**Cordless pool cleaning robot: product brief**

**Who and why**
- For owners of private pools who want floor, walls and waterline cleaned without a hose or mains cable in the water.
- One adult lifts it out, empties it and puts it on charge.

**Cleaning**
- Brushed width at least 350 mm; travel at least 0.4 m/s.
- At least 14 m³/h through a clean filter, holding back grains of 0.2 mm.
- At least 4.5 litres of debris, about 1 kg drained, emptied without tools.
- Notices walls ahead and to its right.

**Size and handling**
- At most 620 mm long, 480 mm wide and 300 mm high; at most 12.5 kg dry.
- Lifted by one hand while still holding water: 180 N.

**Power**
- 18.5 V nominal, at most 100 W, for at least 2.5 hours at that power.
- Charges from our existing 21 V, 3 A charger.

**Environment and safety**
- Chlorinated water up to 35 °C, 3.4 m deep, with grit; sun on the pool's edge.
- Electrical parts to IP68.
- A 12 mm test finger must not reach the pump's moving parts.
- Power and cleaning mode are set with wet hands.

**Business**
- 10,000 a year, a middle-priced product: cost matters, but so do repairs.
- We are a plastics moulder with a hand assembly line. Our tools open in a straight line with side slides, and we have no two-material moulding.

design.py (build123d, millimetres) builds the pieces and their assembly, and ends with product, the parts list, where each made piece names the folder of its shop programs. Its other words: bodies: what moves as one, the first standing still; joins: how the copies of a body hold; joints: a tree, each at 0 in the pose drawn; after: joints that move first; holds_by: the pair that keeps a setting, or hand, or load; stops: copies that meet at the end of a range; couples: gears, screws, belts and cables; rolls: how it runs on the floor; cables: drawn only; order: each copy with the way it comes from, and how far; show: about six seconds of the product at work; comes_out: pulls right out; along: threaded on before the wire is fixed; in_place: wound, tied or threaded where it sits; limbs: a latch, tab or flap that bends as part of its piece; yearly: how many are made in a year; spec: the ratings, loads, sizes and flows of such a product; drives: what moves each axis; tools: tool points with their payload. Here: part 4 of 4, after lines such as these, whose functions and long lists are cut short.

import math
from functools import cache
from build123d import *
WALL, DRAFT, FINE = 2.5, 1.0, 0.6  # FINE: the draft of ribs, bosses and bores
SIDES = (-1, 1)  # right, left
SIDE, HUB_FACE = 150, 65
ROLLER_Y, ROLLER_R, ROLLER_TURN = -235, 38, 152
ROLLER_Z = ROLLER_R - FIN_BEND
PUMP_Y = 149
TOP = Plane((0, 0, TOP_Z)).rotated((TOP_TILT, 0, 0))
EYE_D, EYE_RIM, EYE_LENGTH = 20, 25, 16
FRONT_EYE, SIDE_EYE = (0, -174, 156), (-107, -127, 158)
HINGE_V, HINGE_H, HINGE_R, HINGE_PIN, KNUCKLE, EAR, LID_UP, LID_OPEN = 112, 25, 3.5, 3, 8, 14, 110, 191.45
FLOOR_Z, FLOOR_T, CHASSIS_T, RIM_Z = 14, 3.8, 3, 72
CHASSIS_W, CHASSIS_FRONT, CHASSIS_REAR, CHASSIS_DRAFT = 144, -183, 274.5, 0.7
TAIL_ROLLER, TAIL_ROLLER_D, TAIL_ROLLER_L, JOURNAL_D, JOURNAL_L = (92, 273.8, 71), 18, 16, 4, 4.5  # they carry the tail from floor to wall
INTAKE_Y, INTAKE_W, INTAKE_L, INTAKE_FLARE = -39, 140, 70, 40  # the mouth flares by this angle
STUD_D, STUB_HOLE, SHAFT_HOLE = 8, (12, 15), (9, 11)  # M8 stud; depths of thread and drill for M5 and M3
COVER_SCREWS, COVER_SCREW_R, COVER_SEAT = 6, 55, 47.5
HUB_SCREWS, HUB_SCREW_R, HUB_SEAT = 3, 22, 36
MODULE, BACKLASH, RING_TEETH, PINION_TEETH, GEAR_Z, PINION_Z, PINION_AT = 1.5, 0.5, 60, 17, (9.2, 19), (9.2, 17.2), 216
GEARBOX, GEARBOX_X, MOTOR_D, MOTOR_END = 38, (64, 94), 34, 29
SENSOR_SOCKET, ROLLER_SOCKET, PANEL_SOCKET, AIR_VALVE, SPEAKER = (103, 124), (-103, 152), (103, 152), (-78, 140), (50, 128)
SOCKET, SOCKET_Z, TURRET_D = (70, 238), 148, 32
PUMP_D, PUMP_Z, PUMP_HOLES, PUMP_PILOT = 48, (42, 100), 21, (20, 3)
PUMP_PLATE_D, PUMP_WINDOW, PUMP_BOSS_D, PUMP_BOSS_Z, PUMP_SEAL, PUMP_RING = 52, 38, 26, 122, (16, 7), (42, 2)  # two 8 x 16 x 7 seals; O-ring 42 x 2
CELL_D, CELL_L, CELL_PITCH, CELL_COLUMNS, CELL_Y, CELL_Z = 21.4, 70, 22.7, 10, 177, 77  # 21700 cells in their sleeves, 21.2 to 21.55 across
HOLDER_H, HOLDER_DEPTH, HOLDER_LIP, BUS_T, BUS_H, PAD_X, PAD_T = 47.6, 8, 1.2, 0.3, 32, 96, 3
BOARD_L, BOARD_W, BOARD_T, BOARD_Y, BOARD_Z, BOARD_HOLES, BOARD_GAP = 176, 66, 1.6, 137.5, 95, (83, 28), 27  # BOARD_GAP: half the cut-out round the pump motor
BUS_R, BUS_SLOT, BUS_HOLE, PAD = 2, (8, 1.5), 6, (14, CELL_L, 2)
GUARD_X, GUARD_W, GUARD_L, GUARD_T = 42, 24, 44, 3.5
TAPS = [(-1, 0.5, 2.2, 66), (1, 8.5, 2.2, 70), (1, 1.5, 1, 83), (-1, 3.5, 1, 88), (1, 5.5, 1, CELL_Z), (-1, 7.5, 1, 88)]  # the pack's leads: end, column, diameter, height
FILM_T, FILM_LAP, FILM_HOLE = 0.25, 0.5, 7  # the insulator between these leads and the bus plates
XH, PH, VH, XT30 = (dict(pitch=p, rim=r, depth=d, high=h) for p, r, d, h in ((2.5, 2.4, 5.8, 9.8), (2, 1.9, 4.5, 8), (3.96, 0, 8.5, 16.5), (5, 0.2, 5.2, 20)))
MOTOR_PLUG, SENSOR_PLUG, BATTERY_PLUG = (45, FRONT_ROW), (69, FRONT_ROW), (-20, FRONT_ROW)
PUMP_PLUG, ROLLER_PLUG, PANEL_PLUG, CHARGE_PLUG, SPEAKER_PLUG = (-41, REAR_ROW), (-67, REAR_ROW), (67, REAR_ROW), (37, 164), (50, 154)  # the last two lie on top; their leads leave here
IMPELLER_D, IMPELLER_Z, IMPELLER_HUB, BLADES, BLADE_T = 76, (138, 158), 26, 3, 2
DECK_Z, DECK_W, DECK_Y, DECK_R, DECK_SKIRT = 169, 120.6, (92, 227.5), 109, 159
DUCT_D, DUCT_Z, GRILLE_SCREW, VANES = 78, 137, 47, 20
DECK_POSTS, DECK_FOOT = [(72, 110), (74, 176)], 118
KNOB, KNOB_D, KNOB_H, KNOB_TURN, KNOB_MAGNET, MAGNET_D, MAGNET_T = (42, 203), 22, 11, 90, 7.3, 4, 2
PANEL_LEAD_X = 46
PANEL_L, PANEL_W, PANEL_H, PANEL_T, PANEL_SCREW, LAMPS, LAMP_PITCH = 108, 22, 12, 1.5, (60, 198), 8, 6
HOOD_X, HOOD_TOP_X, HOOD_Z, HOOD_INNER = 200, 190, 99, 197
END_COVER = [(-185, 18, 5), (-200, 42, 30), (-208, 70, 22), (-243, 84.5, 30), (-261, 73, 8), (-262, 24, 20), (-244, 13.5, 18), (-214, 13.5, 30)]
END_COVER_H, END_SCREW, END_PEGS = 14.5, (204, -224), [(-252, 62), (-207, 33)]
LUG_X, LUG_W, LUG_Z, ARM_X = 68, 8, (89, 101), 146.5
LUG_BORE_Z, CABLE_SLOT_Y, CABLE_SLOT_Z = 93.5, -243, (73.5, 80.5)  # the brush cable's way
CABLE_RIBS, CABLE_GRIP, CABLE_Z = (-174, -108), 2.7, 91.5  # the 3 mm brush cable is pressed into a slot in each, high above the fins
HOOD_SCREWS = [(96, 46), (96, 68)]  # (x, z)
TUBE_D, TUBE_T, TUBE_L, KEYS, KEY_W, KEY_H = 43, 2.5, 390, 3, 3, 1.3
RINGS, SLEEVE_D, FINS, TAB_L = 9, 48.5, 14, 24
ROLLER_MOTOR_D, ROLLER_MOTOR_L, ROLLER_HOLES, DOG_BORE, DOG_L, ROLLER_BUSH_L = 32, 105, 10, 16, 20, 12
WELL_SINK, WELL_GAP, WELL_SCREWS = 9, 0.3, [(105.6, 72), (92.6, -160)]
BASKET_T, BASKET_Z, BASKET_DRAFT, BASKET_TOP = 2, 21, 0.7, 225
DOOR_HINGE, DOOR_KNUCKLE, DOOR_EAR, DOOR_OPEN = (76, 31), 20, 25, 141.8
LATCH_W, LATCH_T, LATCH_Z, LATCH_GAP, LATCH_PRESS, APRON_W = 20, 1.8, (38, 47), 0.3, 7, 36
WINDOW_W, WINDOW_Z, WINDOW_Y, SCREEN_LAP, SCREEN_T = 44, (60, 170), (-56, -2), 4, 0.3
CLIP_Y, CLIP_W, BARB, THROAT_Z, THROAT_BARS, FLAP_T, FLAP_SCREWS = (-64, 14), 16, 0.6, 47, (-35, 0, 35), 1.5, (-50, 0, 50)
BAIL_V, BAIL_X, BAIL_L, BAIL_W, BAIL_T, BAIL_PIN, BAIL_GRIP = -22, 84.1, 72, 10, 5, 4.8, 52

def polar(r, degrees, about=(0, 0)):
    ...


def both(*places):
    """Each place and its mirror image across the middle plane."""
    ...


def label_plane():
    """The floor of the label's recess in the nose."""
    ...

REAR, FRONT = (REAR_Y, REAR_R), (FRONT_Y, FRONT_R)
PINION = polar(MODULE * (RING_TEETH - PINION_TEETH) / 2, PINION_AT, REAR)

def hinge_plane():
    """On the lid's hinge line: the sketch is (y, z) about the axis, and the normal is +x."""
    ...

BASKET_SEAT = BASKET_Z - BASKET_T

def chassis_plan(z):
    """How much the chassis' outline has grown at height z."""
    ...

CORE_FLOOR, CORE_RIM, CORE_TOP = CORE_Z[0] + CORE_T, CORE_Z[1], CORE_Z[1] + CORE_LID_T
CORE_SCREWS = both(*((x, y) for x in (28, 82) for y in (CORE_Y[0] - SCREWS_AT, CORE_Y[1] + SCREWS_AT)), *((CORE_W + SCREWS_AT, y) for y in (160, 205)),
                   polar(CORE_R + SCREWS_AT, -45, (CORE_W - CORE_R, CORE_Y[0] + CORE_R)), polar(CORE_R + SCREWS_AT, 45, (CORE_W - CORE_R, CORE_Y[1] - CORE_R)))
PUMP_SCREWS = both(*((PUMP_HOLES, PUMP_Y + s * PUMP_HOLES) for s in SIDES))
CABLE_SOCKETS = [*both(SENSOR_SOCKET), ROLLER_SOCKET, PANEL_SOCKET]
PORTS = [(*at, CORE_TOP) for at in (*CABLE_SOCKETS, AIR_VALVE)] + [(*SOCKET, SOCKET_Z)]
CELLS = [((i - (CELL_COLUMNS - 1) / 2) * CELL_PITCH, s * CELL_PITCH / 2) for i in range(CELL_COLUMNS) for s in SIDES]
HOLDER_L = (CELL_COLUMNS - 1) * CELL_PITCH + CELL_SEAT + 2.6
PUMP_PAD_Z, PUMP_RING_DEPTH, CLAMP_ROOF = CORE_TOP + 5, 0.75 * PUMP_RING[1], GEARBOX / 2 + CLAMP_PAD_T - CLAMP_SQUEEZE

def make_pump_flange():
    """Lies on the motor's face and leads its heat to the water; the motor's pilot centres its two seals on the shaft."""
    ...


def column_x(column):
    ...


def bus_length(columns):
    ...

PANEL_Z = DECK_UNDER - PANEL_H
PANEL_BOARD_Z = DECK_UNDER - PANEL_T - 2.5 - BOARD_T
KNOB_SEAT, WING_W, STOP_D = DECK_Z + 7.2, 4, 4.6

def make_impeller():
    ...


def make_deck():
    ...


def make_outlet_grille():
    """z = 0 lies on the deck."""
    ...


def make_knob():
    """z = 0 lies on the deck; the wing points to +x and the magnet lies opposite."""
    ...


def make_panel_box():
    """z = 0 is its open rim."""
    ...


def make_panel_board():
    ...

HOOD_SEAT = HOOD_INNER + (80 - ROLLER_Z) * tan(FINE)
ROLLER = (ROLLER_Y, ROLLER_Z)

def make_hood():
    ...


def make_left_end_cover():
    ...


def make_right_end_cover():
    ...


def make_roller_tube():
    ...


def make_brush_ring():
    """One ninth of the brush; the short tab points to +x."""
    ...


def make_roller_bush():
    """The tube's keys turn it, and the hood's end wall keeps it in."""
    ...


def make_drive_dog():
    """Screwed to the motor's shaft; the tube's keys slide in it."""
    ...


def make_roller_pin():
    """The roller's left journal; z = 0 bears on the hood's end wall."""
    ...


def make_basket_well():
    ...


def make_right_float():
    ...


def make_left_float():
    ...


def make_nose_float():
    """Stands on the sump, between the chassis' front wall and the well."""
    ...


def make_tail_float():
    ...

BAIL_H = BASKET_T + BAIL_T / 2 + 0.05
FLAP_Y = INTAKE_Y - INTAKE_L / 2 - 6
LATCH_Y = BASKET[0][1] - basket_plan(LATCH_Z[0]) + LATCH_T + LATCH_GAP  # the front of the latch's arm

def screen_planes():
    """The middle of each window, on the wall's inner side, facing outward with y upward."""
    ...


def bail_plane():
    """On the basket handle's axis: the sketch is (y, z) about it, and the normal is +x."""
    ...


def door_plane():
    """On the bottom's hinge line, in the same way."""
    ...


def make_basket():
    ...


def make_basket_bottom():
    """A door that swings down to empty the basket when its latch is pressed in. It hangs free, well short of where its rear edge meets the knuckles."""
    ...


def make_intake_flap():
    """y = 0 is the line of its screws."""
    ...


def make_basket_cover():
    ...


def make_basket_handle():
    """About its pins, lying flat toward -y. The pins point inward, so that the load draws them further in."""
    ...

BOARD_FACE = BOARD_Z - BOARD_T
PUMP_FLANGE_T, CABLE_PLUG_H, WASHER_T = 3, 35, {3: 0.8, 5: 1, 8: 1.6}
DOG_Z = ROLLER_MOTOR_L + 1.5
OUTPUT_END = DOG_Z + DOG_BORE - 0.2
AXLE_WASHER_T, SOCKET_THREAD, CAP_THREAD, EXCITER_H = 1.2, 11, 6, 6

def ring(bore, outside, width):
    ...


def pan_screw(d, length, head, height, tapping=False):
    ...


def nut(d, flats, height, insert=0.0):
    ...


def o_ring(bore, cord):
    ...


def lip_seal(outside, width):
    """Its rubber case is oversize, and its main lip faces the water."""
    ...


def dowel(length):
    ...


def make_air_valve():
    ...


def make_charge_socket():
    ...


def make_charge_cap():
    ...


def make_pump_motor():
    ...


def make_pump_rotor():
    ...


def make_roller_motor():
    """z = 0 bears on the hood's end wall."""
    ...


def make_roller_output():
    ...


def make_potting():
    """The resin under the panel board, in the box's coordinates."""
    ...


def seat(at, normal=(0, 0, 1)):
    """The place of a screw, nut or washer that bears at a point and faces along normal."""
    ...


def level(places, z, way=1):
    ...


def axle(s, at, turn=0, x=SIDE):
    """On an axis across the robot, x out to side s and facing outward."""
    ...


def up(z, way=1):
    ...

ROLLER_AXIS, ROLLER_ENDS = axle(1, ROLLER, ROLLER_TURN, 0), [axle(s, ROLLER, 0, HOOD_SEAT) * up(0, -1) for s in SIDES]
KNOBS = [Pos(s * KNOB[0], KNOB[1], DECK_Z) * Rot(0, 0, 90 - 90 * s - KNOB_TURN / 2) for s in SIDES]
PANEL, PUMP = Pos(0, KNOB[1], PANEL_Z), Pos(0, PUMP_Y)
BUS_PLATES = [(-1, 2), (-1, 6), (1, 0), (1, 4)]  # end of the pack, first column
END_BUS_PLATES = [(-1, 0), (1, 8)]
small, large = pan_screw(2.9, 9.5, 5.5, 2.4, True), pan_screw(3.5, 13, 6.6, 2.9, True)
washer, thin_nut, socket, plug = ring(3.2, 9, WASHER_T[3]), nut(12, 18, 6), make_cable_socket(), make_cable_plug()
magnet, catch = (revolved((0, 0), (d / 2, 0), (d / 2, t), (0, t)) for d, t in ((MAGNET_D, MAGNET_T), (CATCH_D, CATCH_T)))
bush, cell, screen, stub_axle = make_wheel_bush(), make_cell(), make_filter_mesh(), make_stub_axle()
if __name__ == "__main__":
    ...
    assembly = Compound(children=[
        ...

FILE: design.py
        *[place * plug for place in level(both(SENSOR_SOCKET), CORE_TOP)],  # Cable plug
        Pos(*ROLLER_SOCKET, CORE_TOP) * plug,  # Roller plug-1
        Pos(*PANEL_SOCKET, CORE_TOP) * plug,  # Panel plug-1
        Pos(*AIR_VALVE, CORE_TOP) * make_air_valve(),  # Air valve-1
        Pos(*SOCKET, SOCKET_Z) * make_charge_socket(),  # Charge socket-1
        Pos(*SOCKET, SOCKET_Z) * make_charge_cap(),  # Charge cap-1
        *[place * thin_nut for place in level([*CABLE_SOCKETS, AIR_VALVE], CORE_RIM, -1) + level([SOCKET], SOCKET_Z - 3, -1)],  # Thin nut
        PUMP * make_pump_motor(),  # Pump motor-1
        PUMP * make_pump_rotor(),  # Pump rotor-1
        *[place * large for place in level(PUMP_SCREWS, PUMP_Z[1] - PUMP_FLANGE_T, -1)],  # Pump screw
        PUMP * make_pump_flange(),  # Pump flange-1
        PUMP * up(CORE_RIM + PUMP_RING_DEPTH / 2) * o_ring(*PUMP_RING),  # Flange seal-1
        *[PUMP * up(PUMP_BOSS_Z - k * PUMP_SEAL[1]) * lip_seal(*PUMP_SEAL) for k in (2, 1)],  # Pump seal
        PUMP * make_impeller(),  # Impeller-1
        PUMP * up(IMPELLER_Z[1]) * ring(5.3, 10, WASHER_T[5]),  # Impeller washer-1
        PUMP * up(IMPELLER_Z[1] + WASHER_T[5]) * nut(5, 8, 4.7, 1.5),  # Impeller nut-1
        Location() * make_basket_well(),  # Basket well-1
        *[place * large for place in level(both(*WELL_SCREWS), FLOOR_Z, -1)],  # Well screw
        Location() * make_right_float(),  # Right float-1
        Location() * make_left_float(),  # Left float-1
        Location() * make_nose_float(),  # Nose float-1
        Location() * make_tail_float(),  # Tail float-1
        Location() * make_deck(),  # Deck-1
        *[place * large for place in level(both(*DECK_POSTS), DECK_FOOT + 3)],  # Deck screw
        PUMP * up(DECK_Z) * make_outlet_grille(),  # Outlet grille-1
        *[place * small for place in level(both((GRILLE_SCREW, PUMP_Y)), DECK_Z + WALL)],  # Grille screw
        PANEL * make_panel_box(),  # Panel box-1
        PANEL * up(PANEL_BOARD_Z - PANEL_Z) * make_panel_board(),  # Panel board-1
        PANEL * make_potting(),  # Potting-1
        *[place * small for place in level(both(PANEL_SCREW), PANEL_Z, -1)],  # Panel screw
        *[place * make_knob() for place in KNOBS],  # Knob
        *[place * Pos(-KNOB_MAGNET, 0, 0.3) * magnet for place in KNOBS],  # Knob magnet
        *[place * up(0.6) * o_ring(6, 1.5) for place in KNOBS],  # Friction ring
        *[place * washer for place in level(both(KNOB), KNOB_SEAT)],  # Knob washer
        *[place * small for place in level(both(KNOB), KNOB_SEAT + WASHER_T[3])],  # Knob screw
        Location() * make_hood(),  # Hood-1
        *[seat((x, CHASSIS_FRONT - chassis_plan(z) + CHASSIS_T, z), (0, 1, 0)) * large for x, z in both(*HOOD_SCREWS)],  # Hood screw
        Location() * make_right_end_cover(),  # Right end cover-1
        Location() * make_left_end_cover(),  # Left end cover-1
        *[place * small for place in level(both(END_SCREW), END_COVER[-1][1], -1)],  # End cover screw
        ROLLER_AXIS * make_roller_tube(),  # Roller tube-1
        *[ROLLER_AXIS * up((k - (RINGS - 1) / 2) * TUBE_L / RINGS) * make_brush_ring() for k in range(RINGS)],  # Brush ring
        *[ROLLER_AXIS * up(s * TUBE_L / 2, -s) * make_roller_bush() for s in SIDES],  # Roller bush
        ROLLER_AXIS * up(DOG_Z - HOOD_SEAT) * make_drive_dog(),  # Drive dog-1
        ROLLER_AXIS * up(DOG_Z + DOG_BORE - HOOD_SEAT) * washer,  # Dog washer-1
        ROLLER_AXIS * up(DOG_Z + DOG_BORE + WASHER_T[3] - HOOD_SEAT) * pan_screw(3, 8, 5.6, 2.4),  # Dog screw-1
        ROLLER_ENDS[0] * make_roller_motor(),  # Roller motor-1
        ROLLER_AXIS * up(-HOOD_SEAT) * make_roller_output(),  # Roller output-1
        ROLLER_ENDS[1] * make_roller_pin(),  # Roller pin-1
        *[axle(-1, (ROLLER_Y + s * ROLLER_HOLES, ROLLER_Z), 0, HOOD_X) * pan_screw(4, 10, 8, 3.1) for s in SIDES],  # Roller motor screw
        *[axle(1, (ROLLER_Y + s * ROLLER_HOLES, ROLLER_Z), 0, HOOD_X) * large for s in SIDES],  # Roller pin screw
        Location() * make_basket(),  # Basket-1
        Location() * make_basket_bottom(),  # Basket bottom-1
        door_plane().location * up(-DOOR_EAR) * dowel(2 * DOOR_EAR),  # Basket pin-1
        Location() * make_basket_cover(),  # Basket cover-1
        TOP.location * Pos(0, BAIL_V, BAIL_H) * make_basket_handle(),  # Basket handle-1
        *[plane.location * up(-SCREEN_T) * screen for plane in screen_planes()],  # Filter mesh
        Pos(0, FLAP_Y, THROAT_Z) * make_intake_flap(),  # Intake flap-1
        *[place * small for place in level([(x, FLAP_Y) for x in FLAP_SCREWS], THROAT_Z + FLAP_T)],  # Flap screw
    ])


def some(name, *numbers):
    return [f"{name}-{n}" for n in numbers]


def every(name, count, start=1):
    return some(name, *range(start, start + count))


def made(name, material, finish, **more):
    return {name: {"folder": name.lower().replace(" ", "_"), "material": material, "finish": finish, **more}}


def bought(what, *names, **more):
    return {name: {"bought": what, **more} for name in names}


def thread(male, d, pitch, start, end):
    return {"male": male, "d": d, "pitch": pitch, "from": list(start), "to": list(end)}


def put(copies, way, travel):
    return {"put": [copies] if isinstance(copies, str) else copies, "from": list(way), "travel": travel}


def first(*copies):
    return {"put": list(copies)}


def group(name, *steps):
    return {"group": name, "steps": list(steps)}


def hinge(name, at, axis, on="frame", **more):
    return {"name": name, "type": "hinge", "on": on, "moves": name, "at": list(at), "axis": list(axis), **more}


def cable(d, *points, finish="black rubber"):
    """Each point is a place, or a place and the cable's direction there."""
    return {"d": d, "finish": finish, "through": [["frame", list(p[:3]), *([list(p[3])] if len(p) > 3 else [])] for p in points]}


UP, DOWN, AFT, FORE, LEFT, RIGHT = (0, 0, 1), (0, 0, -1), (0, 1, 0), (0, -1, 0), (1, 0, 0), (-1, 0, 0)
WHITE, BLUE, RED, BLACK, GREY, RUBBER = "#e6e7ec plastic", "#1c3484 plastic", "#c8222c plastic", "#17181a plastic", "#8d9196 plastic", "black rubber"
POM, STEEL, FOAM = "acetal (POM)", "stainless steel", "foam"
HANDS = [(1, -1, "right"), (2, 1, "left")]  # copy number, side, name
TRACTION = "brushless planetary gear motor 18 V 20 W 25:1 with Hall sensors"
PUMP_MOTOR = "brushless motor 18 V 60 W 3000 rpm with ball bearings"
M8_POLES = [("Cable", 4), ("Roller", 3), ("Panel", 5)]
UNDER_BOARD = [*every("Motor connector", 2), *every("Signal connector", 2), *(f"{name} connector-1" for name in ("Roller", "Panel", "Pump", "Battery"))]
ON_BOARD = ["Speaker connector-1", "Charge connector-1"]
BASKET_OUT = 450
ROLLER_MOTOR = "sealed tubular brushless gear motor 18 V 15 W 19:1 IP68"


def shaft_steps(n, s, side):
    """One traction shaft with its bearings, seals, coupling and gearmotor. The small bearing slides into its seat while a sleeve presses the main one by its outer ring."""
    out, back = (s, 0, 0), (-s, 0, 0)
    return [
        group(f"{side} shaft", first(f"Drive shaft-{n}"), put([f"Bearing inner ring-{n}", f"Bearing outer ring-{n}"], back, 22), put([f"Main bearing inner ring-{n}", f"Main bearing outer ring-{n}"], out, 30)),
        put(f"@{side} shaft", out, 55), put(f"Shaft seal-{2 * n - 1}", out, 22), put(f"Shaft seal-{2 * n}", out, 16), put(f"Coupling-{n}", back, 10),
        {"put": [f"Traction motor-{n}", f"Traction output-{n}"], "path": [[-s * 9, 0, 0], [0, 0, 70]]}]


def wheel_steps(n, s, side):
    """Fender, pinion, wheels and track of one side."""
    out, back = (s, 0, 0), (-s, 0, 0)
    return [
        put(f"{side.capitalize()} fender-1", out, 70), put(every("Fender screw", 3, 3 * n - 2), out, 20),
        put(f"Pinion-{n}", out, 30), put(f"Pinion washer-{n}", out, 10), put(f"Pinion screw-{n}", out, 15),
        group(f"{side} rear wheel", first(f"Rear wheel-{n}"), put(f"Wheel bush-{2 * n - 1}", back, 12), put(f"Wheel bush-{2 * n}", out, 30), put(f"Rear tyre-{n}", out, 30)),
        group(f"{side} front wheel", first(f"Front pulley-{n}"), put(f"Wheel bush-{2 * n + 3}", back, 12), put(f"Wheel bush-{2 * n + 4}", out, 12),
              group(f"{side} hub", first(f"Front hub-{n}"), put(f"Front tyre-{n}", back, 30)), put(f"@{side} hub", out, 15), put(every("Hub screw", HUB_SCREWS, HUB_SCREWS * (n - 1) + 1), back, 40)),
        put(f"@{side} front wheel", out, 60), put(f"@{side} rear wheel", out, 65),
        {"put": [f"Track-{n}"], "in_place": "wound"},  # the endless track is laid round both drums, and stretched as they go on their axles
        put(some("Axle washer", n, n + 2), out, 30), put(some("Axle screw", n, n + 2), out, 40),
        put(f"Rear cover-{n}", out, 22), put(every("Cover screw", COVER_SCREWS, COVER_SCREWS * (n - 1) + 1), out, 28)]


GUARD_FACE = CELL_Y - HOLDER_LIP - 1.2


def plate_cells(first_column, columns):
    return every("Cell", 2 * columns, 2 * first_column + 1)


def on_header(family, at):
    """The end of a lead, in its plug under the main board."""
    return *at, BOARD_FACE - family["high"], UP


def into_plug(at):
    """The end of a cable, in its plug on the core's lid."""
    return *at, CORE_TOP + CABLE_PLUG_H, DOWN


def pigtail(socket, header):
    """From a socket's pins round the motor's clamp to the main board."""
    s, y = math.copysign(1, socket[0]), header[1]
    return cable(2, (*socket, CORE_TOP - SOCKET_THREAD, DOWN), (s * 100, (socket[1] + 2 * y) / 3, 78), (s * 82, y, 70, (-s, 0, 0)), on_header(XH, header))


def traction_lead(s):
    """It lies in a loop under the battery, 220 long, so that the lid lifts clear before it is unplugged."""
    return cable(3.2, (s * 55, PINION[0], PINION[1] - MOTOR_D / 2, DOWN), (s * 52, 155, 29, AFT), (s * 48, 188, 28.5, AFT), (s * 35, 201, 28.5, (-s, 0, 0)), (s * 22, 188, 28.5, FORE), (s * 24, 132, 29, FORE),
                 (s * 36, 113, 50), on_header(XH, (s * MOTOR_PLUG[0], MOTOR_PLUG[1])))


def tap(s, column, d, z):
    """A lead from a bus plate to the protection board, which it meets at height z; those from the rear (1) run forward between the cells."""
    x, lane = column_x(column), CELL_Y - BUS_T - FILM_T - d / 2
    way = math.copysign(1, GUARD_X - x)
    if s < 0:
        start = [(x, lane + FILM_T, z, (way, 0, 0)), (x + way * (FILM_HOLE + 1) / 2, lane, z, (way, 0, 0))]
    else:
        edge, x = (x + bus_length(2) / 2 + d / 2, HOLDER_L / 2 - 3) if column > CELL_COLUMNS - 2 else (x + (BUS_HOLE - d) / 2, x)
        start = [(edge, CELL_Y + CELL_L + BUS_T, CELL_Z, FORE), (x, CELL_Y + 1, CELL_Z, FORE), (x + way * 4 * d, CELL_Y + 1 - 4 * d, CELL_Z, (way, 0, 0))]
    return cable(d, *start, *[(0, lane - 0.2, z, LEFT)] * (x < 0), (GUARD_X - way * 10, GUARD_FACE - d / 2, z, (way, 0, 0)), finish="red plastic")


product = {
    "name": "Cordless pool cleaning robot",
    "yearly": 10000,
    "pieces": {
        **made("Chassis", "PP-GF30", BLACK), **made("Front shell", "ASA", WHITE), **made("Rear shell", "ASA", BLUE), **made("Handle cap", "ASA", BLUE), **made("Handle liner", "ASA", BLUE),
        **made("Lid collar", "ASA", BLUE), **made("Lid", "ASA", BLUE), **made("Label", "PC", "#d3d5da plastic", flexible=True), **made("Side grip", "PP-GF30", BLACK),
        **made("Right fender", "ASA", BLUE), **made("Left fender", "ASA", BLUE), **made("Drain flap", "rubber EPDM", RUBBER), **made("Rubber strip", "rubber EPDM", RUBBER),
        **made("Stub axle", "stainless steel 316", STEEL), **made("Wheel bush", POM, "white plastic"), **made("Rear wheel", POM, RED), **made("Rear tyre", "TPE", RUBBER),
        **made("Rear cover", "ASA", RED), **made("Front pulley", POM, RED), **made("Front hub", "ASA", RED), **made("Front tyre", "TPE", RUBBER), **made("Track", "TPU", RUBBER),
        **made("Tail roller", POM, BLACK), **made("Clamp pad", "rubber EPDM", RUBBER), **made("Pump flange", "stainless steel 316", STEEL),
        **made("Pinion", "sintered stainless steel", STEEL), **made("Drive shaft", "stainless steel 316", STEEL), **made("Coupling", "sintered steel", "steel"), **made("Motor clamp", "PBT-GF30", GREY),
        **made("Core tub", "PBT-GF30", GREY), **made("Core lid", "PBT-GF30", GREY), **made("Cell holder", "PC-ABS V0", BLACK),
        **made("Bus plate", "nickel silver", "nickel"), **made("End bus plate", "nickel silver", "nickel"),
        **made("Basket well", "PP-GF30", BLACK), **{name: piece for place in ("Right", "Left", "Nose", "Tail") for name, piece in made(f"{place} float", FOAM, "dark grey foam").items()},
        **made("Pack insulator", "PC", BLACK, flexible=True), **made("Battery pad", "foam", "dark grey foam"), **made("Main board", "FR4", "green"), **made("Impeller", "PP-GF30", BLACK),
        **made("Deck", "ASA", BLUE), **made("Outlet grille", "ASA", BLUE), **made("Panel box", "PC", "clear"), **made("Panel board", "FR4", "green"), **made("Knob", "ASA", RED),
        **made("Hood", "ASA", RED), **made("Right end cover", "ASA", RED), **made("Left end cover", "ASA", RED), **made("Roller tube", "aluminium 6063-T6", "black anodised aluminium"), **made("Brush ring", "TPE", RUBBER),
        **made("Roller bush", POM, BLACK), **made("Drive dog", POM, "white plastic"), **made("Roller pin", "PP", BLACK), **made("Basket", "PP-GF30", GREY), **made("Basket bottom", "PP", GREY),
        **made("Basket cover", "PP", GREY), **made("Basket handle", POM, RED), **made("Filter mesh", "PP", "white plastic", flexible=True), **made("Intake flap", "rubber EPDM", RUBBER),
        **bought("TAPPING 2.9x9.5", "Skirt screw", "Drain screw", "Cover screw", "Hub screw", "Board screw", "Grille screw", "Panel screw", "Knob screw", "End cover screw", "Flap screw", finish=STEEL, material="stainless steel 316"),
        **bought("TAPPING 3.5x13", "Collar screw", "Well screw", "Shell screw", "Grip screw", "Fender screw", "Clamp screw", "Foot screw", "Pump screw", "Deck screw", "Hood screw", "Roller pin screw", finish=STEEL, material="stainless steel 316"),
        # the screws of axles, pinions, dog and roller motor come with a locking patch to DIN 267-28
        **{name: {"bought": size, "finish": STEEL, "material": "stainless steel 316"} for name, size in (
            ("Hinge pin", "ISO2338 3x28"), ("Basket pin", "ISO2338 3x50"), ("Stud washer", "ISO7089 M8"), ("Stud nut", "ISO7040 M8"), ("Axle screw", "ISO7045 M5x10"), ("Pinion screw", "ISO7045 M3x8"),
            ("Core screw", "ISO7045 M3x10"), ("Impeller washer", "ISO7089 M5"), ("Impeller nut", "ISO7040 M5"), ("Roller motor screw", "ISO7045 M4x10"), ("Dog screw", "ISO7045 M3x8"))},
        **bought("large washer 5.3 x 15 x 1.2, ISO 7093", "Axle washer", finish=STEEL, material="stainless steel 316", grams=1.5),
        **bought("large washer 3.2 x 9 x 0.8, ISO 7093", "Pinion washer", "Dog washer", "Knob washer", finish=STEEL, material="stainless steel 316", grams=0.35),
        **bought("BEARING 688", "Bearing inner ring", "Bearing outer ring"), **bought("BEARING 698", "Main bearing inner ring", "Main bearing outer ring"),
        **bought("INSERT M3x6", "Insert"), **bought("ISO4035 M12x1.5", "Thin nut"),
        **bought("MAGNET 6x3", "Catch magnet"), **bought("MAGNET 4x2", "Knob magnet"),  # epoxy-coated against the water
        **bought("ORING 6x1.5", "Friction ring", material="rubber EPDM"), **bought("ORING 12x1.5", "Port seal", material="rubber EPDM"), **bought("ORING 42x2", "Flange seal", material="rubber EPDM"),
        **bought("O-ring 240 x 2.5 EPDM", "Core seal", finish=RUBBER, material="rubber EPDM", grams=4.5),
        **bought("double-lip radial seal 8 x 20 x 5 FKM with stainless spring", "Shaft seal", finish=RUBBER, material="rubber FKM", grams=2.5),
        **bought("double-lip radial seal 8 x 16 x 7 FKM with stainless spring", "Pump seal", finish=RUBBER, material="rubber FKM", grams=2),
        **bought("strip brush 200 x 14, polyester bristles in a TPE back", "Strip brush", finish=BLACK, material="TPE", grams=4),
        **bought("potted underwater ultrasonic distance sensor 20 mm, 3.3 V 15 mA, IP68", "Sensor", finish=BLACK, material="PVC", grams=9),
        **bought(TRACTION, "Traction motor", finish="black paint", material="steel", grams=340), **bought(TRACTION, "Traction output", finish=STEEL, material="steel", grams=9),
        **bought(PUMP_MOTOR, "Pump motor", finish="black paint", material="steel", grams=430),
        **bought(PUMP_MOTOR, "Pump rotor", finish=STEEL, material="stainless steel 316", grams=44, threads=[thread(True, 5, 0.8, (0, 0, IMPELLER_Z[1]), (0, 0, IMPELLER_Z[1] + 9))]),
        **bought(ROLLER_MOTOR, "Roller motor", finish=STEEL, material="stainless steel 316", grams=363, threads=[thread(False, 4, 0.7, (x, 0, 0), (x, 0, 9)) for x in (-ROLLER_HOLES, ROLLER_HOLES)]),
        **bought(ROLLER_MOTOR, "Roller output", finish=STEEL, material="stainless steel 316", grams=15, threads=[thread(False, 3, 0.5, (0, 0, OUTPUT_END), (0, 0, OUTPUT_END - SHAFT_HOLE[0]))]),
        **bought("lithium-ion cell 21700, 3.7 V 4.5 Ah", "Cell", finish="#3d8f5a plastic", material="steel", grams=69),
        **bought("5S lithium-ion protection board 15 A with balancing and thermistor", "Protection board", finish="green plastic", material="FR4", grams=9),
        # no two plugs are alike, but for left and right
        **{name: {"bought": what, "finish": "white plastic", "material": "PA6", "grams": grams} for name, what, grams in (
            ("Motor connector", "JST XH 8-pole top-entry header with plug, 3 A", 1.5), ("Signal connector", "JST XH 4-pole top-entry header with plug, 3 A", 0.9),
            ("Roller connector", "JST XH 3-pole top-entry header with plug, 3 A", 0.7), ("Panel connector", "JST XH 5-pole top-entry header with plug, 3 A", 1),
            ("Charge connector", "JST XH 2-pole side-entry header with plug, 3 A", 0.5), ("Speaker connector", "JST PH 2-pole side-entry header with plug, 2 A", 0.3),
            ("Pump connector", "JST VH 3-pole top-entry header with plug, 10 A", 2))},
        **bought("XT30 2-pole upright board plug with its socket, 15 A", "Battery connector", finish="yellow plastic", material="PA6", grams=2.2),
        **bought("self-adhesive thermal gap pad 25 x 25 x 10, soft silicone, 3 W/mK", "Heat pad", finish=GREY, material="silicone", grams=18),
        **bought("audio exciter 28 mm, 8 ohm 0.5 W", "Speaker", finish=BLACK, material="steel", grams=12),
        **bought("pressure relief and leak-test valve M12 x 1.5, opens outward at 0.15 bar, bore 8, IP68", "Air valve", finish=BLACK, material="PA6", grams=4, threads=[thread(True, 12, 1.5, (0, 0, 0), (0, 0, -10))]),
        **bought("keyed 2-pole charge socket M12 x 1.5, 21 V 3 A, IP68", "Charge socket", finish=BLACK, material="PA6", grams=8,
                 threads=[thread(True, 12, 1.5, (0, 0, 0), (0, 0, -SOCKET_THREAD)), thread(True, 16, 1.5, (0, 0, 3), (0, 0, 3 + CAP_THREAD))]),
        **{f"{name} socket": {"bought": f"keyed {poles}-pole M8 wall socket with M12 x 1.5 shank, 3 A, IP68", "finish": BLACK, "material": "PA6", "grams": 4,
                              "threads": [thread(True, 12, 1.5, (0, 0, 0), (0, 0, -SOCKET_THREAD)), thread(True, 8, 1, (0, 0, 3), (0, 0, 10))]} for name, poles in M8_POLES},
        **{f"{name} plug": {"bought": f"keyed {poles}-pole M8 field-wireable plug with seal and cable grip, 3 A, IP68", "finish": BLACK, "material": "PA6", "grams": 4,
                            "threads": [thread(False, 8, 1, (0, 0, 3), (0, 0, 10.5))]} for name, poles in M8_POLES},
        **bought("sealing cap M16 x 1.5 with O-ring for the charge socket", "Charge cap", finish=BLACK, material="PA6", grams=5, threads=[thread(False, 16, 1.5, (0, 0, 3), (0, 0, 14))]),
        **bought("polyurethane potting resin", "Potting", finish=BLACK, material="resin", grams=14),
    },
    "bodies": {
        "frame": ["Chassis-1"],
        **{f"{side} rear wheel": [*some("Rear wheel", n), *some("Rear tyre", n), *some("Rear cover", n), *every("Wheel bush", 2, 2 * n - 1), *every("Cover screw", COVER_SCREWS, COVER_SCREWS * (n - 1) + 1)] for n, s, side in HANDS},
        **{f"{side} front wheel": [*some("Front pulley", n), *some("Front hub", n), *some("Front tyre", n), *every("Wheel bush", 2, 2 * n + 3), *every("Hub screw", HUB_SCREWS, HUB_SCREWS * (n - 1) + 1)] for n, s, side in HANDS},
        **{f"{side} pinion": [f"{name}-{n}" for name in ("Drive shaft", "Pinion", "Pinion washer", "Pinion screw", "Coupling", "Traction output", "Bearing inner ring", "Main bearing inner ring")] for n, s, side in HANDS},
        **{f"{side} tail roller": some("Tail roller", n) for n, s, side in HANDS},
        "roller": ["Roller tube-1", *every("Brush ring", RINGS), *every("Roller bush", 2), "Drive dog-1", "Dog washer-1", "Dog screw-1", "Roller output-1"],
        "impeller": ["Pump rotor-1", "Impeller-1", "Impeller washer-1", "Impeller nut-1"],
        "lid": ["Lid-1", "Catch magnet-2"],
        "basket": ["Basket-1", "Basket pin-1", "Basket cover-1", *every("Filter mesh", 6)],
        "basket bottom": ["Basket bottom-1", "Intake flap-1", *every("Flap screw", 3)],
        "basket handle": ["Basket handle-1"],
        "power knob": ["Knob-1", "Knob magnet-1"],
        "mode knob": ["Knob-2", "Knob magnet-2"],
    },

    "joins": [
        ["Handle cap-1", "Rear shell-1", "glue"], ["Handle liner-1", "Rear shell-1", "glue"],  # both with solvent cement, the cap over its flat underside
        ["Label-1", "Front shell-1", "glue"], ["Hinge pin-1", "Lid collar-1", "press"], ["Catch magnet-1", "Front shell-1", "glue"], ["Catch magnet-2", "Lid-1", "glue"],
        ["Rubber strip-1", "Chassis-1", "press"], ["Strip brush-1", "Chassis-1", "press"], ["Speaker-1", "Core lid-1", "glue"],
        ["Right float-1", "Chassis-1", "press"], ["Left float-1", "Chassis-1", "press"], ["Nose float-1", "Basket well-1", "press"], ["Tail float-1", "Core lid-1", "press"],
        ["Basket pin-1", "Basket-1", "press"], ["Basket cover-1", "Basket-1", "snap"], ["Basket handle-1", "Basket-1", "snap"], ["Basket bottom-1", "Basket-1", "snap"],
        ["Potting-1", "Panel box-1", "glue"], ["Panel board-1", "Potting-1", "glue"],  # the resin is poured and cures in place
        *[[f"{a}-{n}", b.format(n), how] for n in (1, 2) for a, b, how in (
            ("Sensor", "Front shell-1", "glue"), ("Rear tyre", "Rear wheel-{}", "press"), ("Front tyre", "Front hub-{}", "press"), ("Pump seal", "Pump flange-1", "press"), ("Clamp pad", "Traction motor-{}", "glue"),
            ("Bearing inner ring", "Drive shaft-{}", "press"), ("Main bearing inner ring", "Drive shaft-{}", "press"), ("Main bearing outer ring", "Core tub-1", "press"),
            ("Knob magnet", "Knob-{}", "glue"), ("Roller bush", "Roller tube-1", "press"), ("Battery pad", "Cell holder-1", "glue"))],
        *[["Pack insulator-1", plate, "glue"] for plate in ("Bus plate-1", "Bus plate-2", "End bus plate-1")],
        ["Protection board-1", "Cell holder-1", "glue"], *[[seal, "Core tub-1", "press"] for seal in every("Shaft seal", 4)],
        *[[f"Wheel bush-{k + 1}", f"{'Rear wheel' if k < 4 else 'Front pulley'}-{k // 2 % 2 + 1}", "press"] for k in range(8)],
        *[[insert, "Core tub-1", "press"] for insert in every("Insert", len(CORE_SCREWS))],  # knurled, and melted in
        *[[cell, holder, "press"] for cell in every("Cell", len(CELLS)) for holder in every("Cell holder", 2)],
        *[[f"{name}-{k + 1}", cell, "weld"] for name, plates, columns in (("Bus plate", BUS_PLATES, 4), ("End bus plate", END_BUS_PLATES, 2)) for k, (s, column) in enumerate(plates) for cell in plate_cells(column, columns)],
        ["Heat pad-1", "Main board-1", "glue"], *[[header, "Main board-1", "solder"] for header in UNDER_BOARD + ON_BOARD],
        *[[brush, "Roller tube-1", "press"] for brush in every("Brush ring", RINGS)],
        *[[screen, "Basket-1", "weld"] for screen in every("Filter mesh", 6)],
    ],
    "joints": [
        *[hinge(f"{side} {name}", (s * SIDE, *at), LEFT) for n, s, side in HANDS for name, at in (("rear wheel", REAR), ("front wheel", FRONT), ("pinion", PINION))],
        *[hinge(f"{side} tail roller", (s * TAIL_ROLLER[0], *TAIL_ROLLER[1:]), LEFT) for n, s, side in HANDS],
        hinge("roller", (0, *ROLLER), LEFT),
        hinge("impeller", (0, PUMP_Y, IMPELLER_Z[0]), DOWN),  # clockwise from above, its right-hand blades drive the water upward
        hinge("lid", tuple(hinge_plane().origin), RIGHT, range=[0, LID_OPEN], holds_by="hand"),  # its magnets keep it shut, and open it lies on the handle
        {"name": "basket", "type": "slide", "on": "frame", "moves": "basket", "at": [0, INTAKE_Y, BASKET_SEAT], "axis": list(UP), "range": [0, BASKET_OUT], "comes_out": True, "after": {"lid": LID_UP}, "holds_by": "hand"},
        hinge("basket bottom", (0, *DOOR_HINGE), LEFT, on="basket", range=[0, DOOR_OPEN], after={"lid": LID_OPEN, "basket": BASKET_OUT, "basket latch": LATCH_PRESS}, holds_by=["Basket bottom-1", "Basket-1"]),
        hinge("basket handle", tuple(bail_plane().origin), RIGHT, on="basket", range=[0, 180], after={"lid": LID_UP}, holds_by="hand"),
        *[hinge(name, (s * KNOB[0], KNOB[1], DECK_Z), UP, range=[0, KNOB_TURN], holds_by=[f"Friction ring-{n}", f"Knob-{n}"]) for n, s, name in ((1, -1, "power knob"), (2, 1, "mode knob"))],
    ],
    "stops": [
        {"joint": "lid", "at": LID_OPEN, "between": ["Lid-1", "Handle cap-1"]},
        {"joint": "basket", "at": 0, "between": ["Basket bottom-1", "Chassis-1"]},
        *[{"joint": "basket bottom", "at": at, "between": ["Basket bottom-1", "Basket-1"]} for at in (0, DOOR_OPEN)],
        *[{"joint": name, "at": at, "between": [f"Knob-{n}", "Deck-1"]} for n, name in ((1, "power knob"), (2, "mode knob")) for at in (0, KNOB_TURN)],
    ],
    "couples": [
        *[{"follows": f"{side} pinion", "drive": f"{side} rear wheel", "ratio": RING_TEETH / PINION_TEETH, "between": [f"Pinion-{n}", f"Rear wheel-{n}"]} for n, s, side in HANDS],
        *[{"follows": f"{side} front wheel", "drive": f"{side} rear wheel", "between": [f"Front pulley-{n}", f"Rear wheel-{n}"], "belt": f"Track-{n}"} for n, s, side in HANDS],
    ],
    # the two drain flaps bend open under the water's weight in the same way
    "limbs": [
        {"name": "intake flap", "of": "Intake flap-1", "box": [[-INTAKE_W, 4, -1], [INTAKE_W, INTAKE_L + 12, FLAP_T + 1]], "at": [0, FLAP_Y + 4, THROAT_Z], "axis": list(LEFT), "range": [0, 60]},
        {"name": "basket latch", "of": "Basket bottom-1", "box": [[-LATCH_W, LATCH_Y - 3, BASKET_Z + 0.5], [LATCH_W, LATCH_Y + LATCH_T + 1, LATCH_Z[1] + 1]],
         "at": [0, LATCH_Y + LATCH_T / 2, BASKET_Z + 0.5], "axis": list(RIGHT), "range": [0, LATCH_PRESS]},
    ],
    "rolls": {"along": list(FORE), "wheels": [[f"{side} {end} wheel", f"{end.capitalize()} tyre-{n}"] for n, s, side in HANDS for end in ("rear", "front")]},
    "drives": [
        *[{"joint": f"{side} rear wheel", "by": [f"Traction motor-{n}", f"Traction output-{n}"], "rated": 2, "peak": 5, "speed": 350} for n, s, side in HANDS],
        {"joint": "roller", "by": ["Roller motor-1", "Roller output-1"], "rated": 0.5, "peak": 1.2, "speed": 1320},
        {"joint": "impeller", "by": ["Pump motor-1", "Pump rotor-1"], "rated": 0.19, "peak": 0.28, "speed": 18000},
    ],
    "tools": [{"on": "Basket bottom-1", "at": [0, 20, BASKET_Z], "payload_kg": 1}],
    # Rails. Battery: 5S4P cells, 18.5 V (21 V full), 15 A through the protection board with its thermistor, an XT30 plug and a 15 A fuse on the main board.
    # The power knob's reed switch, on the panel's fifth core, works the transistor Q1, which cuts everything behind it; a shunt there measures the whole current.
    # Logic: 3.3 V, 1 A from the main board's step-down converter. Charge: 21 V, 3 A from the socket through a 4 A fuse and a diode, ahead of Q1.
    # Traction motors, 1.1 A (2.8 A peak) each: 8 A bridges with current sensing, commutated by the controller from the motors' Hall sensors; eight cores each.
    # Pump, 4.1 A (5.5 A peak), three cores, and roller, 0.8 A (2 A peak), through the 3-pole socket: the same bridges, which a motor controller commutates
    # from their phase currents; it limits these and stops on a jam. The pump's load tells water from air, and the controller stops all drives when it runs dry.
    # Ultrasonic sensors: 3.3 V and a serial line each, through the 4-pole sockets. Panel with lamps and the mode knob's Hall switches: 3.3 V and I2C,
    # through the 5-pole socket. Speaker: a transistor on the 3.3 V rail. There are no brakes. The controller keeps the four drives together under 100 W.
    # The radio serves on land and at the waterline; under water the robot runs by itself. The floating line with its aerial is an accessory
    "cables": [
        *[traction_lead(s) for s in SIDES],
        cable(4, (*polar(PUMP_D / 2, 140, (0, PUMP_Y)), 58, RIGHT), on_header(VH, PUMP_PLUG)),
        cable(2, (SPEAKER[0] + 10, SPEAKER[1], CORE_RIM - 4, LEFT), (68, 136, 99.5, AFT), (59, 145, 98.5, RIGHT), (*SPEAKER_PLUG, BOARD_Z + PH["depth"] / 2, AFT)),
        # the battery's lead has its loop too, 200 long
        cable(3.6, (GUARD_X + 4, GUARD_FACE - 1.8, 60, DOWN), (GUARD_X + 2, 173, 48, DOWN), (GUARD_X + 1, 188, 36, AFT), (30, 202, 36, RIGHT), (16, 188, 36, FORE), (10, 160, 35.5), (2, 126, 35.5, FORE), (-12, 110, 50),
              on_header(XT30, BATTERY_PLUG)),
        cable(2, (*SOCKET, SOCKET_Z - SOCKET_THREAD, DOWN), (*SOCKET, CORE_RIM + 7, DOWN), (SOCKET[0] - 2, SOCKET[1] - 9, CORE_RIM - 1.6, FORE), (CHARGE_PLUG[0], CELL_Y - 1, CORE_RIM - 1.6, FORE),
              (*CHARGE_PLUG, BOARD_Z + XH["depth"] / 2, FORE)),
        *[tap(*lead) for lead in TAPS],
        *[pigtail(*ends) for ends in zip(CABLE_SOCKETS, (*both(SENSOR_PLUG), ROLLER_PLUG, PANEL_PLUG))],
        cable(3, (0, FRONT_EYE[1] + EYE_LENGTH, FRONT_EYE[2], AFT), (10, -148.5, 154, LEFT), (50, -146, 150), (88, -124, 146), (107, -76, 144, AFT), (107, 70, 150, AFT), (104, 111, 155, AFT), into_plug(CABLE_SOCKETS[1])),
        cable(3, (SIDE_EYE[0] + EYE_LENGTH, *SIDE_EYE[1:], LEFT), (-82, -127, 149, DOWN), (-90, -119, 139), (-102, -102, 152, UP), (-104, -86, 163, AFT), (-104.5, 58, 162.5, AFT), (-104, 88, 154, AFT), (-103, 112, 154, AFT),
              into_plug(CABLE_SOCKETS[0])),
        cable(3, (PANEL_LEAD_X, KNOB[1], PANEL_Z, DOWN), (57, 203, 145, LEFT), (88, 190, 148), (101, 164, 155, FORE), into_plug(PANEL_SOCKET)),
        # the roller's lead lies in a loop under the end cover, which lets the roller down for new brushes
        cable(3, (-HOOD_SEAT, *ROLLER, RIGHT), (-208.5, ROLLER_Y - 11, ROLLER_Z - 1, FORE), (-208.5, -256, 45.5, UP), (-208.5, -245, 54.5, AFT), (-208.5, -221, 45, AFT), (-208.5, -210.5, 55.5, UP),
              (-208.5, -227, 69, FORE), (1 - HOOD_X, CABLE_SLOT_Y, 76.7, (2, 0, 1)), *[(x, CABLE_SLOT_Y, CABLE_Z, LEFT) for x in CABLE_RIBS], (-LUG_X - 11, -246, LUG_BORE_Z, LEFT),
              (-LUG_X, -234, LUG_BORE_Z, AFT), (-LUG_X, CHASSIS_FRONT + 6, LUG_BORE_Z, AFT), (-92, -135, 108), (-106, -103, 136, UP), (-106, -103, 152, UP), (-108, -86, 163, AFT), (-108.5, 58, 162.5, AFT),
              (-108.5, 88, 154, AFT), (-108, 122, 154, AFT), (-104, 140, 154, AFT), into_plug(ROLLER_SOCKET)),
    ],
    "order": [
        first("Chassis-1"),
        *[step for n, s, side in HANDS for step in (put(some("Stub axle", n, n + 2), (s, 0, 0), 30), put(some("Stud washer", n, n + 2), (-s, 0, 0), 14), put(some("Stud nut", n, n + 2), (-s, 0, 0), 12))],
        put(every("Drain flap", 2), DOWN, 5), put(every("Drain screw", 2), DOWN, 12), put(["Rubber strip-1", "Strip brush-1"], DOWN, 10),
        put(every("Tail roller", 2), AFT, 15), put(every("Side grip", 2), UP, 35), put(every("Grip screw", 4), UP, 45),
        group("brush module",
              first("Hood-1"),
              group("roller",
                    first("Roller tube-1"), *[put(f"Brush ring-{k + 1}", LEFT, TUBE_L * (RINGS - k) / RINGS + 2) for k in range(RINGS)],
                    group("roller drive", first("Roller motor-1", "Roller output-1"), put("Drive dog-1", LEFT, 10), put("Dog washer-1", LEFT, 6), put("Dog screw-1", LEFT, 14)), put("@roller drive", RIGHT, 122),
                    put("Roller bush-1", RIGHT, 16), put("Roller bush-2", LEFT, 14), put("Roller pin-1", LEFT, 16)),
              put("@roller", DOWN, 65), put(every("Roller motor screw", 2), RIGHT, 12), put(every("Roller pin screw", 2), LEFT, 15),
              put("Right end cover-1", RIGHT, 12), put("Left end cover-1", LEFT, 12), put(every("End cover screw", 2), DOWN, 12)),
        put("@brush module", FORE, 30), put(every("Hood screw", 4), AFT, 15),
        group("core",
              first("Core tub-1"), put(every("Insert", len(CORE_SCREWS)), UP, 8), *[step for hand in HANDS for step in shaft_steps(*hand)],
              put(every("Clamp pad", 2), UP, 30), put(every("Motor clamp", 2), UP, 60), put(every("Clamp screw", 4), UP, 70),
              group("battery",
                    first("Cell holder-1"), put(every("Cell", len(CELLS)), AFT, 12), put("Cell holder-2", AFT, 12),
                    put(["Bus plate-1", "Bus plate-2", "End bus plate-1"], FORE, 5), put(["Bus plate-3", "Bus plate-4", "End bus plate-2"], AFT, 5),
                    put("Pack insulator-1", FORE, 5), put("Protection board-1", FORE, 5), put(every("Battery pad", 2), UP, 5)),
              put("@battery", UP, 75), put("Core seal-1", UP, 5),
              group("core lid",
                    first("Core lid-1"), put(every("Port seal", len(PORTS)), UP, 10),
                    put([*every("Cable socket", 2), "Roller socket-1", "Panel socket-1", "Air valve-1", "Charge socket-1"], UP, 14), put(every("Thin nut", len(PORTS)), DOWN, 48),
                    group("pump flange", first("Pump flange-1"), put("Pump seal-1", UP, 16), put("Pump seal-2", UP, 9)), put("Flange seal-1", DOWN, 6), put("@pump flange", DOWN, 25),
                    put("Charge cap-1", UP, 12), put("Speaker-1", DOWN, 5), put(["Pump motor-1", "Pump rotor-1"], DOWN, 70), put(every("Pump screw", 4), DOWN, 15),
                    group("main board", first("Main board-1"), put(UNDER_BOARD, DOWN, 5), put(ON_BOARD, UP, 5), put("Heat pad-1", UP, 5)),
                    put("@main board", DOWN, 65), put(every("Board screw", 4), DOWN, 12)),
              put("@core lid", UP, 70), put(every("Core screw", len(CORE_SCREWS)), UP, 12)),
        put("@core", UP, 105), put(every("Foot screw", 4), DOWN, 20),
        # the four plugs belong to the cables of roller, panel and sensors: each is wired on after threading, and plugged in before deck or shell is lowered
        put("Basket well-1", UP, 160), put(every("Well screw", 4), DOWN, 15), put(["Right float-1", "Left float-1", "Nose float-1", "Tail float-1"], UP, 200), put([*every("Cable plug", 2), "Roller plug-1", "Panel plug-1"], UP, 10),
        put("Impeller-1", UP, 32), put("Impeller washer-1", UP, 10), put("Impeller nut-1", UP, 10),
        group("deck",
              first("Deck-1"), group("panel", first("Panel box-1"), put("Panel board-1", DOWN, 10), {"put": ["Potting-1"], "in_place": "poured"}), put("@panel", DOWN, 10), put(every("Panel screw", 2), DOWN, 12),
              put("Outlet grille-1", UP, 10), put(every("Grille screw", 2), UP, 12), put(every("Friction ring", 2), UP, 10),
              *[step for n in (1, 2) for step in (group(f"knob {n}", first(f"Knob-{n}"), put(f"Knob magnet-{n}", DOWN, 4)), put(f"@knob {n}", UP, 10))], put(every("Knob washer", 2), UP, 6), put(every("Knob screw", 2), UP, 14)),
        put("@deck", UP, 100), put(every("Deck screw", 4), UP, 65),
        group("shell",
              first("Front shell-1"), put("Sensor-1", FORE, 18), put("Sensor-2", RIGHT, 18), put("Label-1", tuple(label_plane().z_dir), 4), put("Catch magnet-1", UP, 5), put("Rear shell-1", AFT, 10), put("Handle liner-1", DOWN, 165),
              put("Lid collar-1", UP, 5), put(every("Collar screw", 4), DOWN, 12), put("Handle cap-1", UP, 8)),
        put("@shell", UP, 175), put(every("Shell screw", 6), DOWN, 120), put("Skirt screw-1", RIGHT, 12), put("Skirt screw-2", LEFT, 12), put(some("Skirt screw", 3, 4), AFT, 12),
        *[step for hand in HANDS for step in wheel_steps(*hand)],
        group("basket",
              first("Basket-1"), *[put(f"Filter mesh-{k + 1}", tuple(-plane.z_dir), 5) for k, plane in enumerate(screen_planes())],
              group("basket bottom", first("Basket bottom-1"), put("Intake flap-1", UP, 5), put(every("Flap screw", 3), UP, 12)), put("@basket bottom", DOWN, 35), put("Basket pin-1", LEFT, 52),
              put("Basket cover-1", UP, 24), put("Basket handle-1", UP, 12)),
        put("@basket", UP, 240),
        group("lid", first("Lid-1"), put("Catch magnet-2", DOWN, 5)), put("@lid", UP, 30), put("Hinge pin-1", LEFT, 30),
    ],
    "show": [
        {"move": {"power knob": KNOB_TURN, "mode knob": KNOB_TURN / 2}, "seconds": 0.5},
        {"move": {"roll": 500, "roller": 1440, "impeller": 3600, "intake flap": 45}, "seconds": 2.2, "steady": True},
        {"move": {"power knob": 0, "intake flap": 0, "lid": LID_OPEN}, "seconds": 1.2},
        {"move": {"basket handle": 100}, "seconds": 0.5},
        {"move": {"basket": BASKET_OUT}, "seconds": 1},
        {"move": {"basket latch": LATCH_PRESS}, "seconds": 0.2},
        {"move": {"basket bottom": 90}, "seconds": 0.6},
    ],
    "spec": {
        "size": [430, 550, 262], "grams": 11000, "volts": 18.5, "watts": 100,
        "ip": 68,  # of the sealed core, for 3.4 m of water; the body round it floods
        "loads": [{"in": "Core tub-1", "bar": 0.34}, {"on": "Handle liner-1", "newtons": 180, "way": list(UP), "at": [0, 195, 208]}],
    },
}
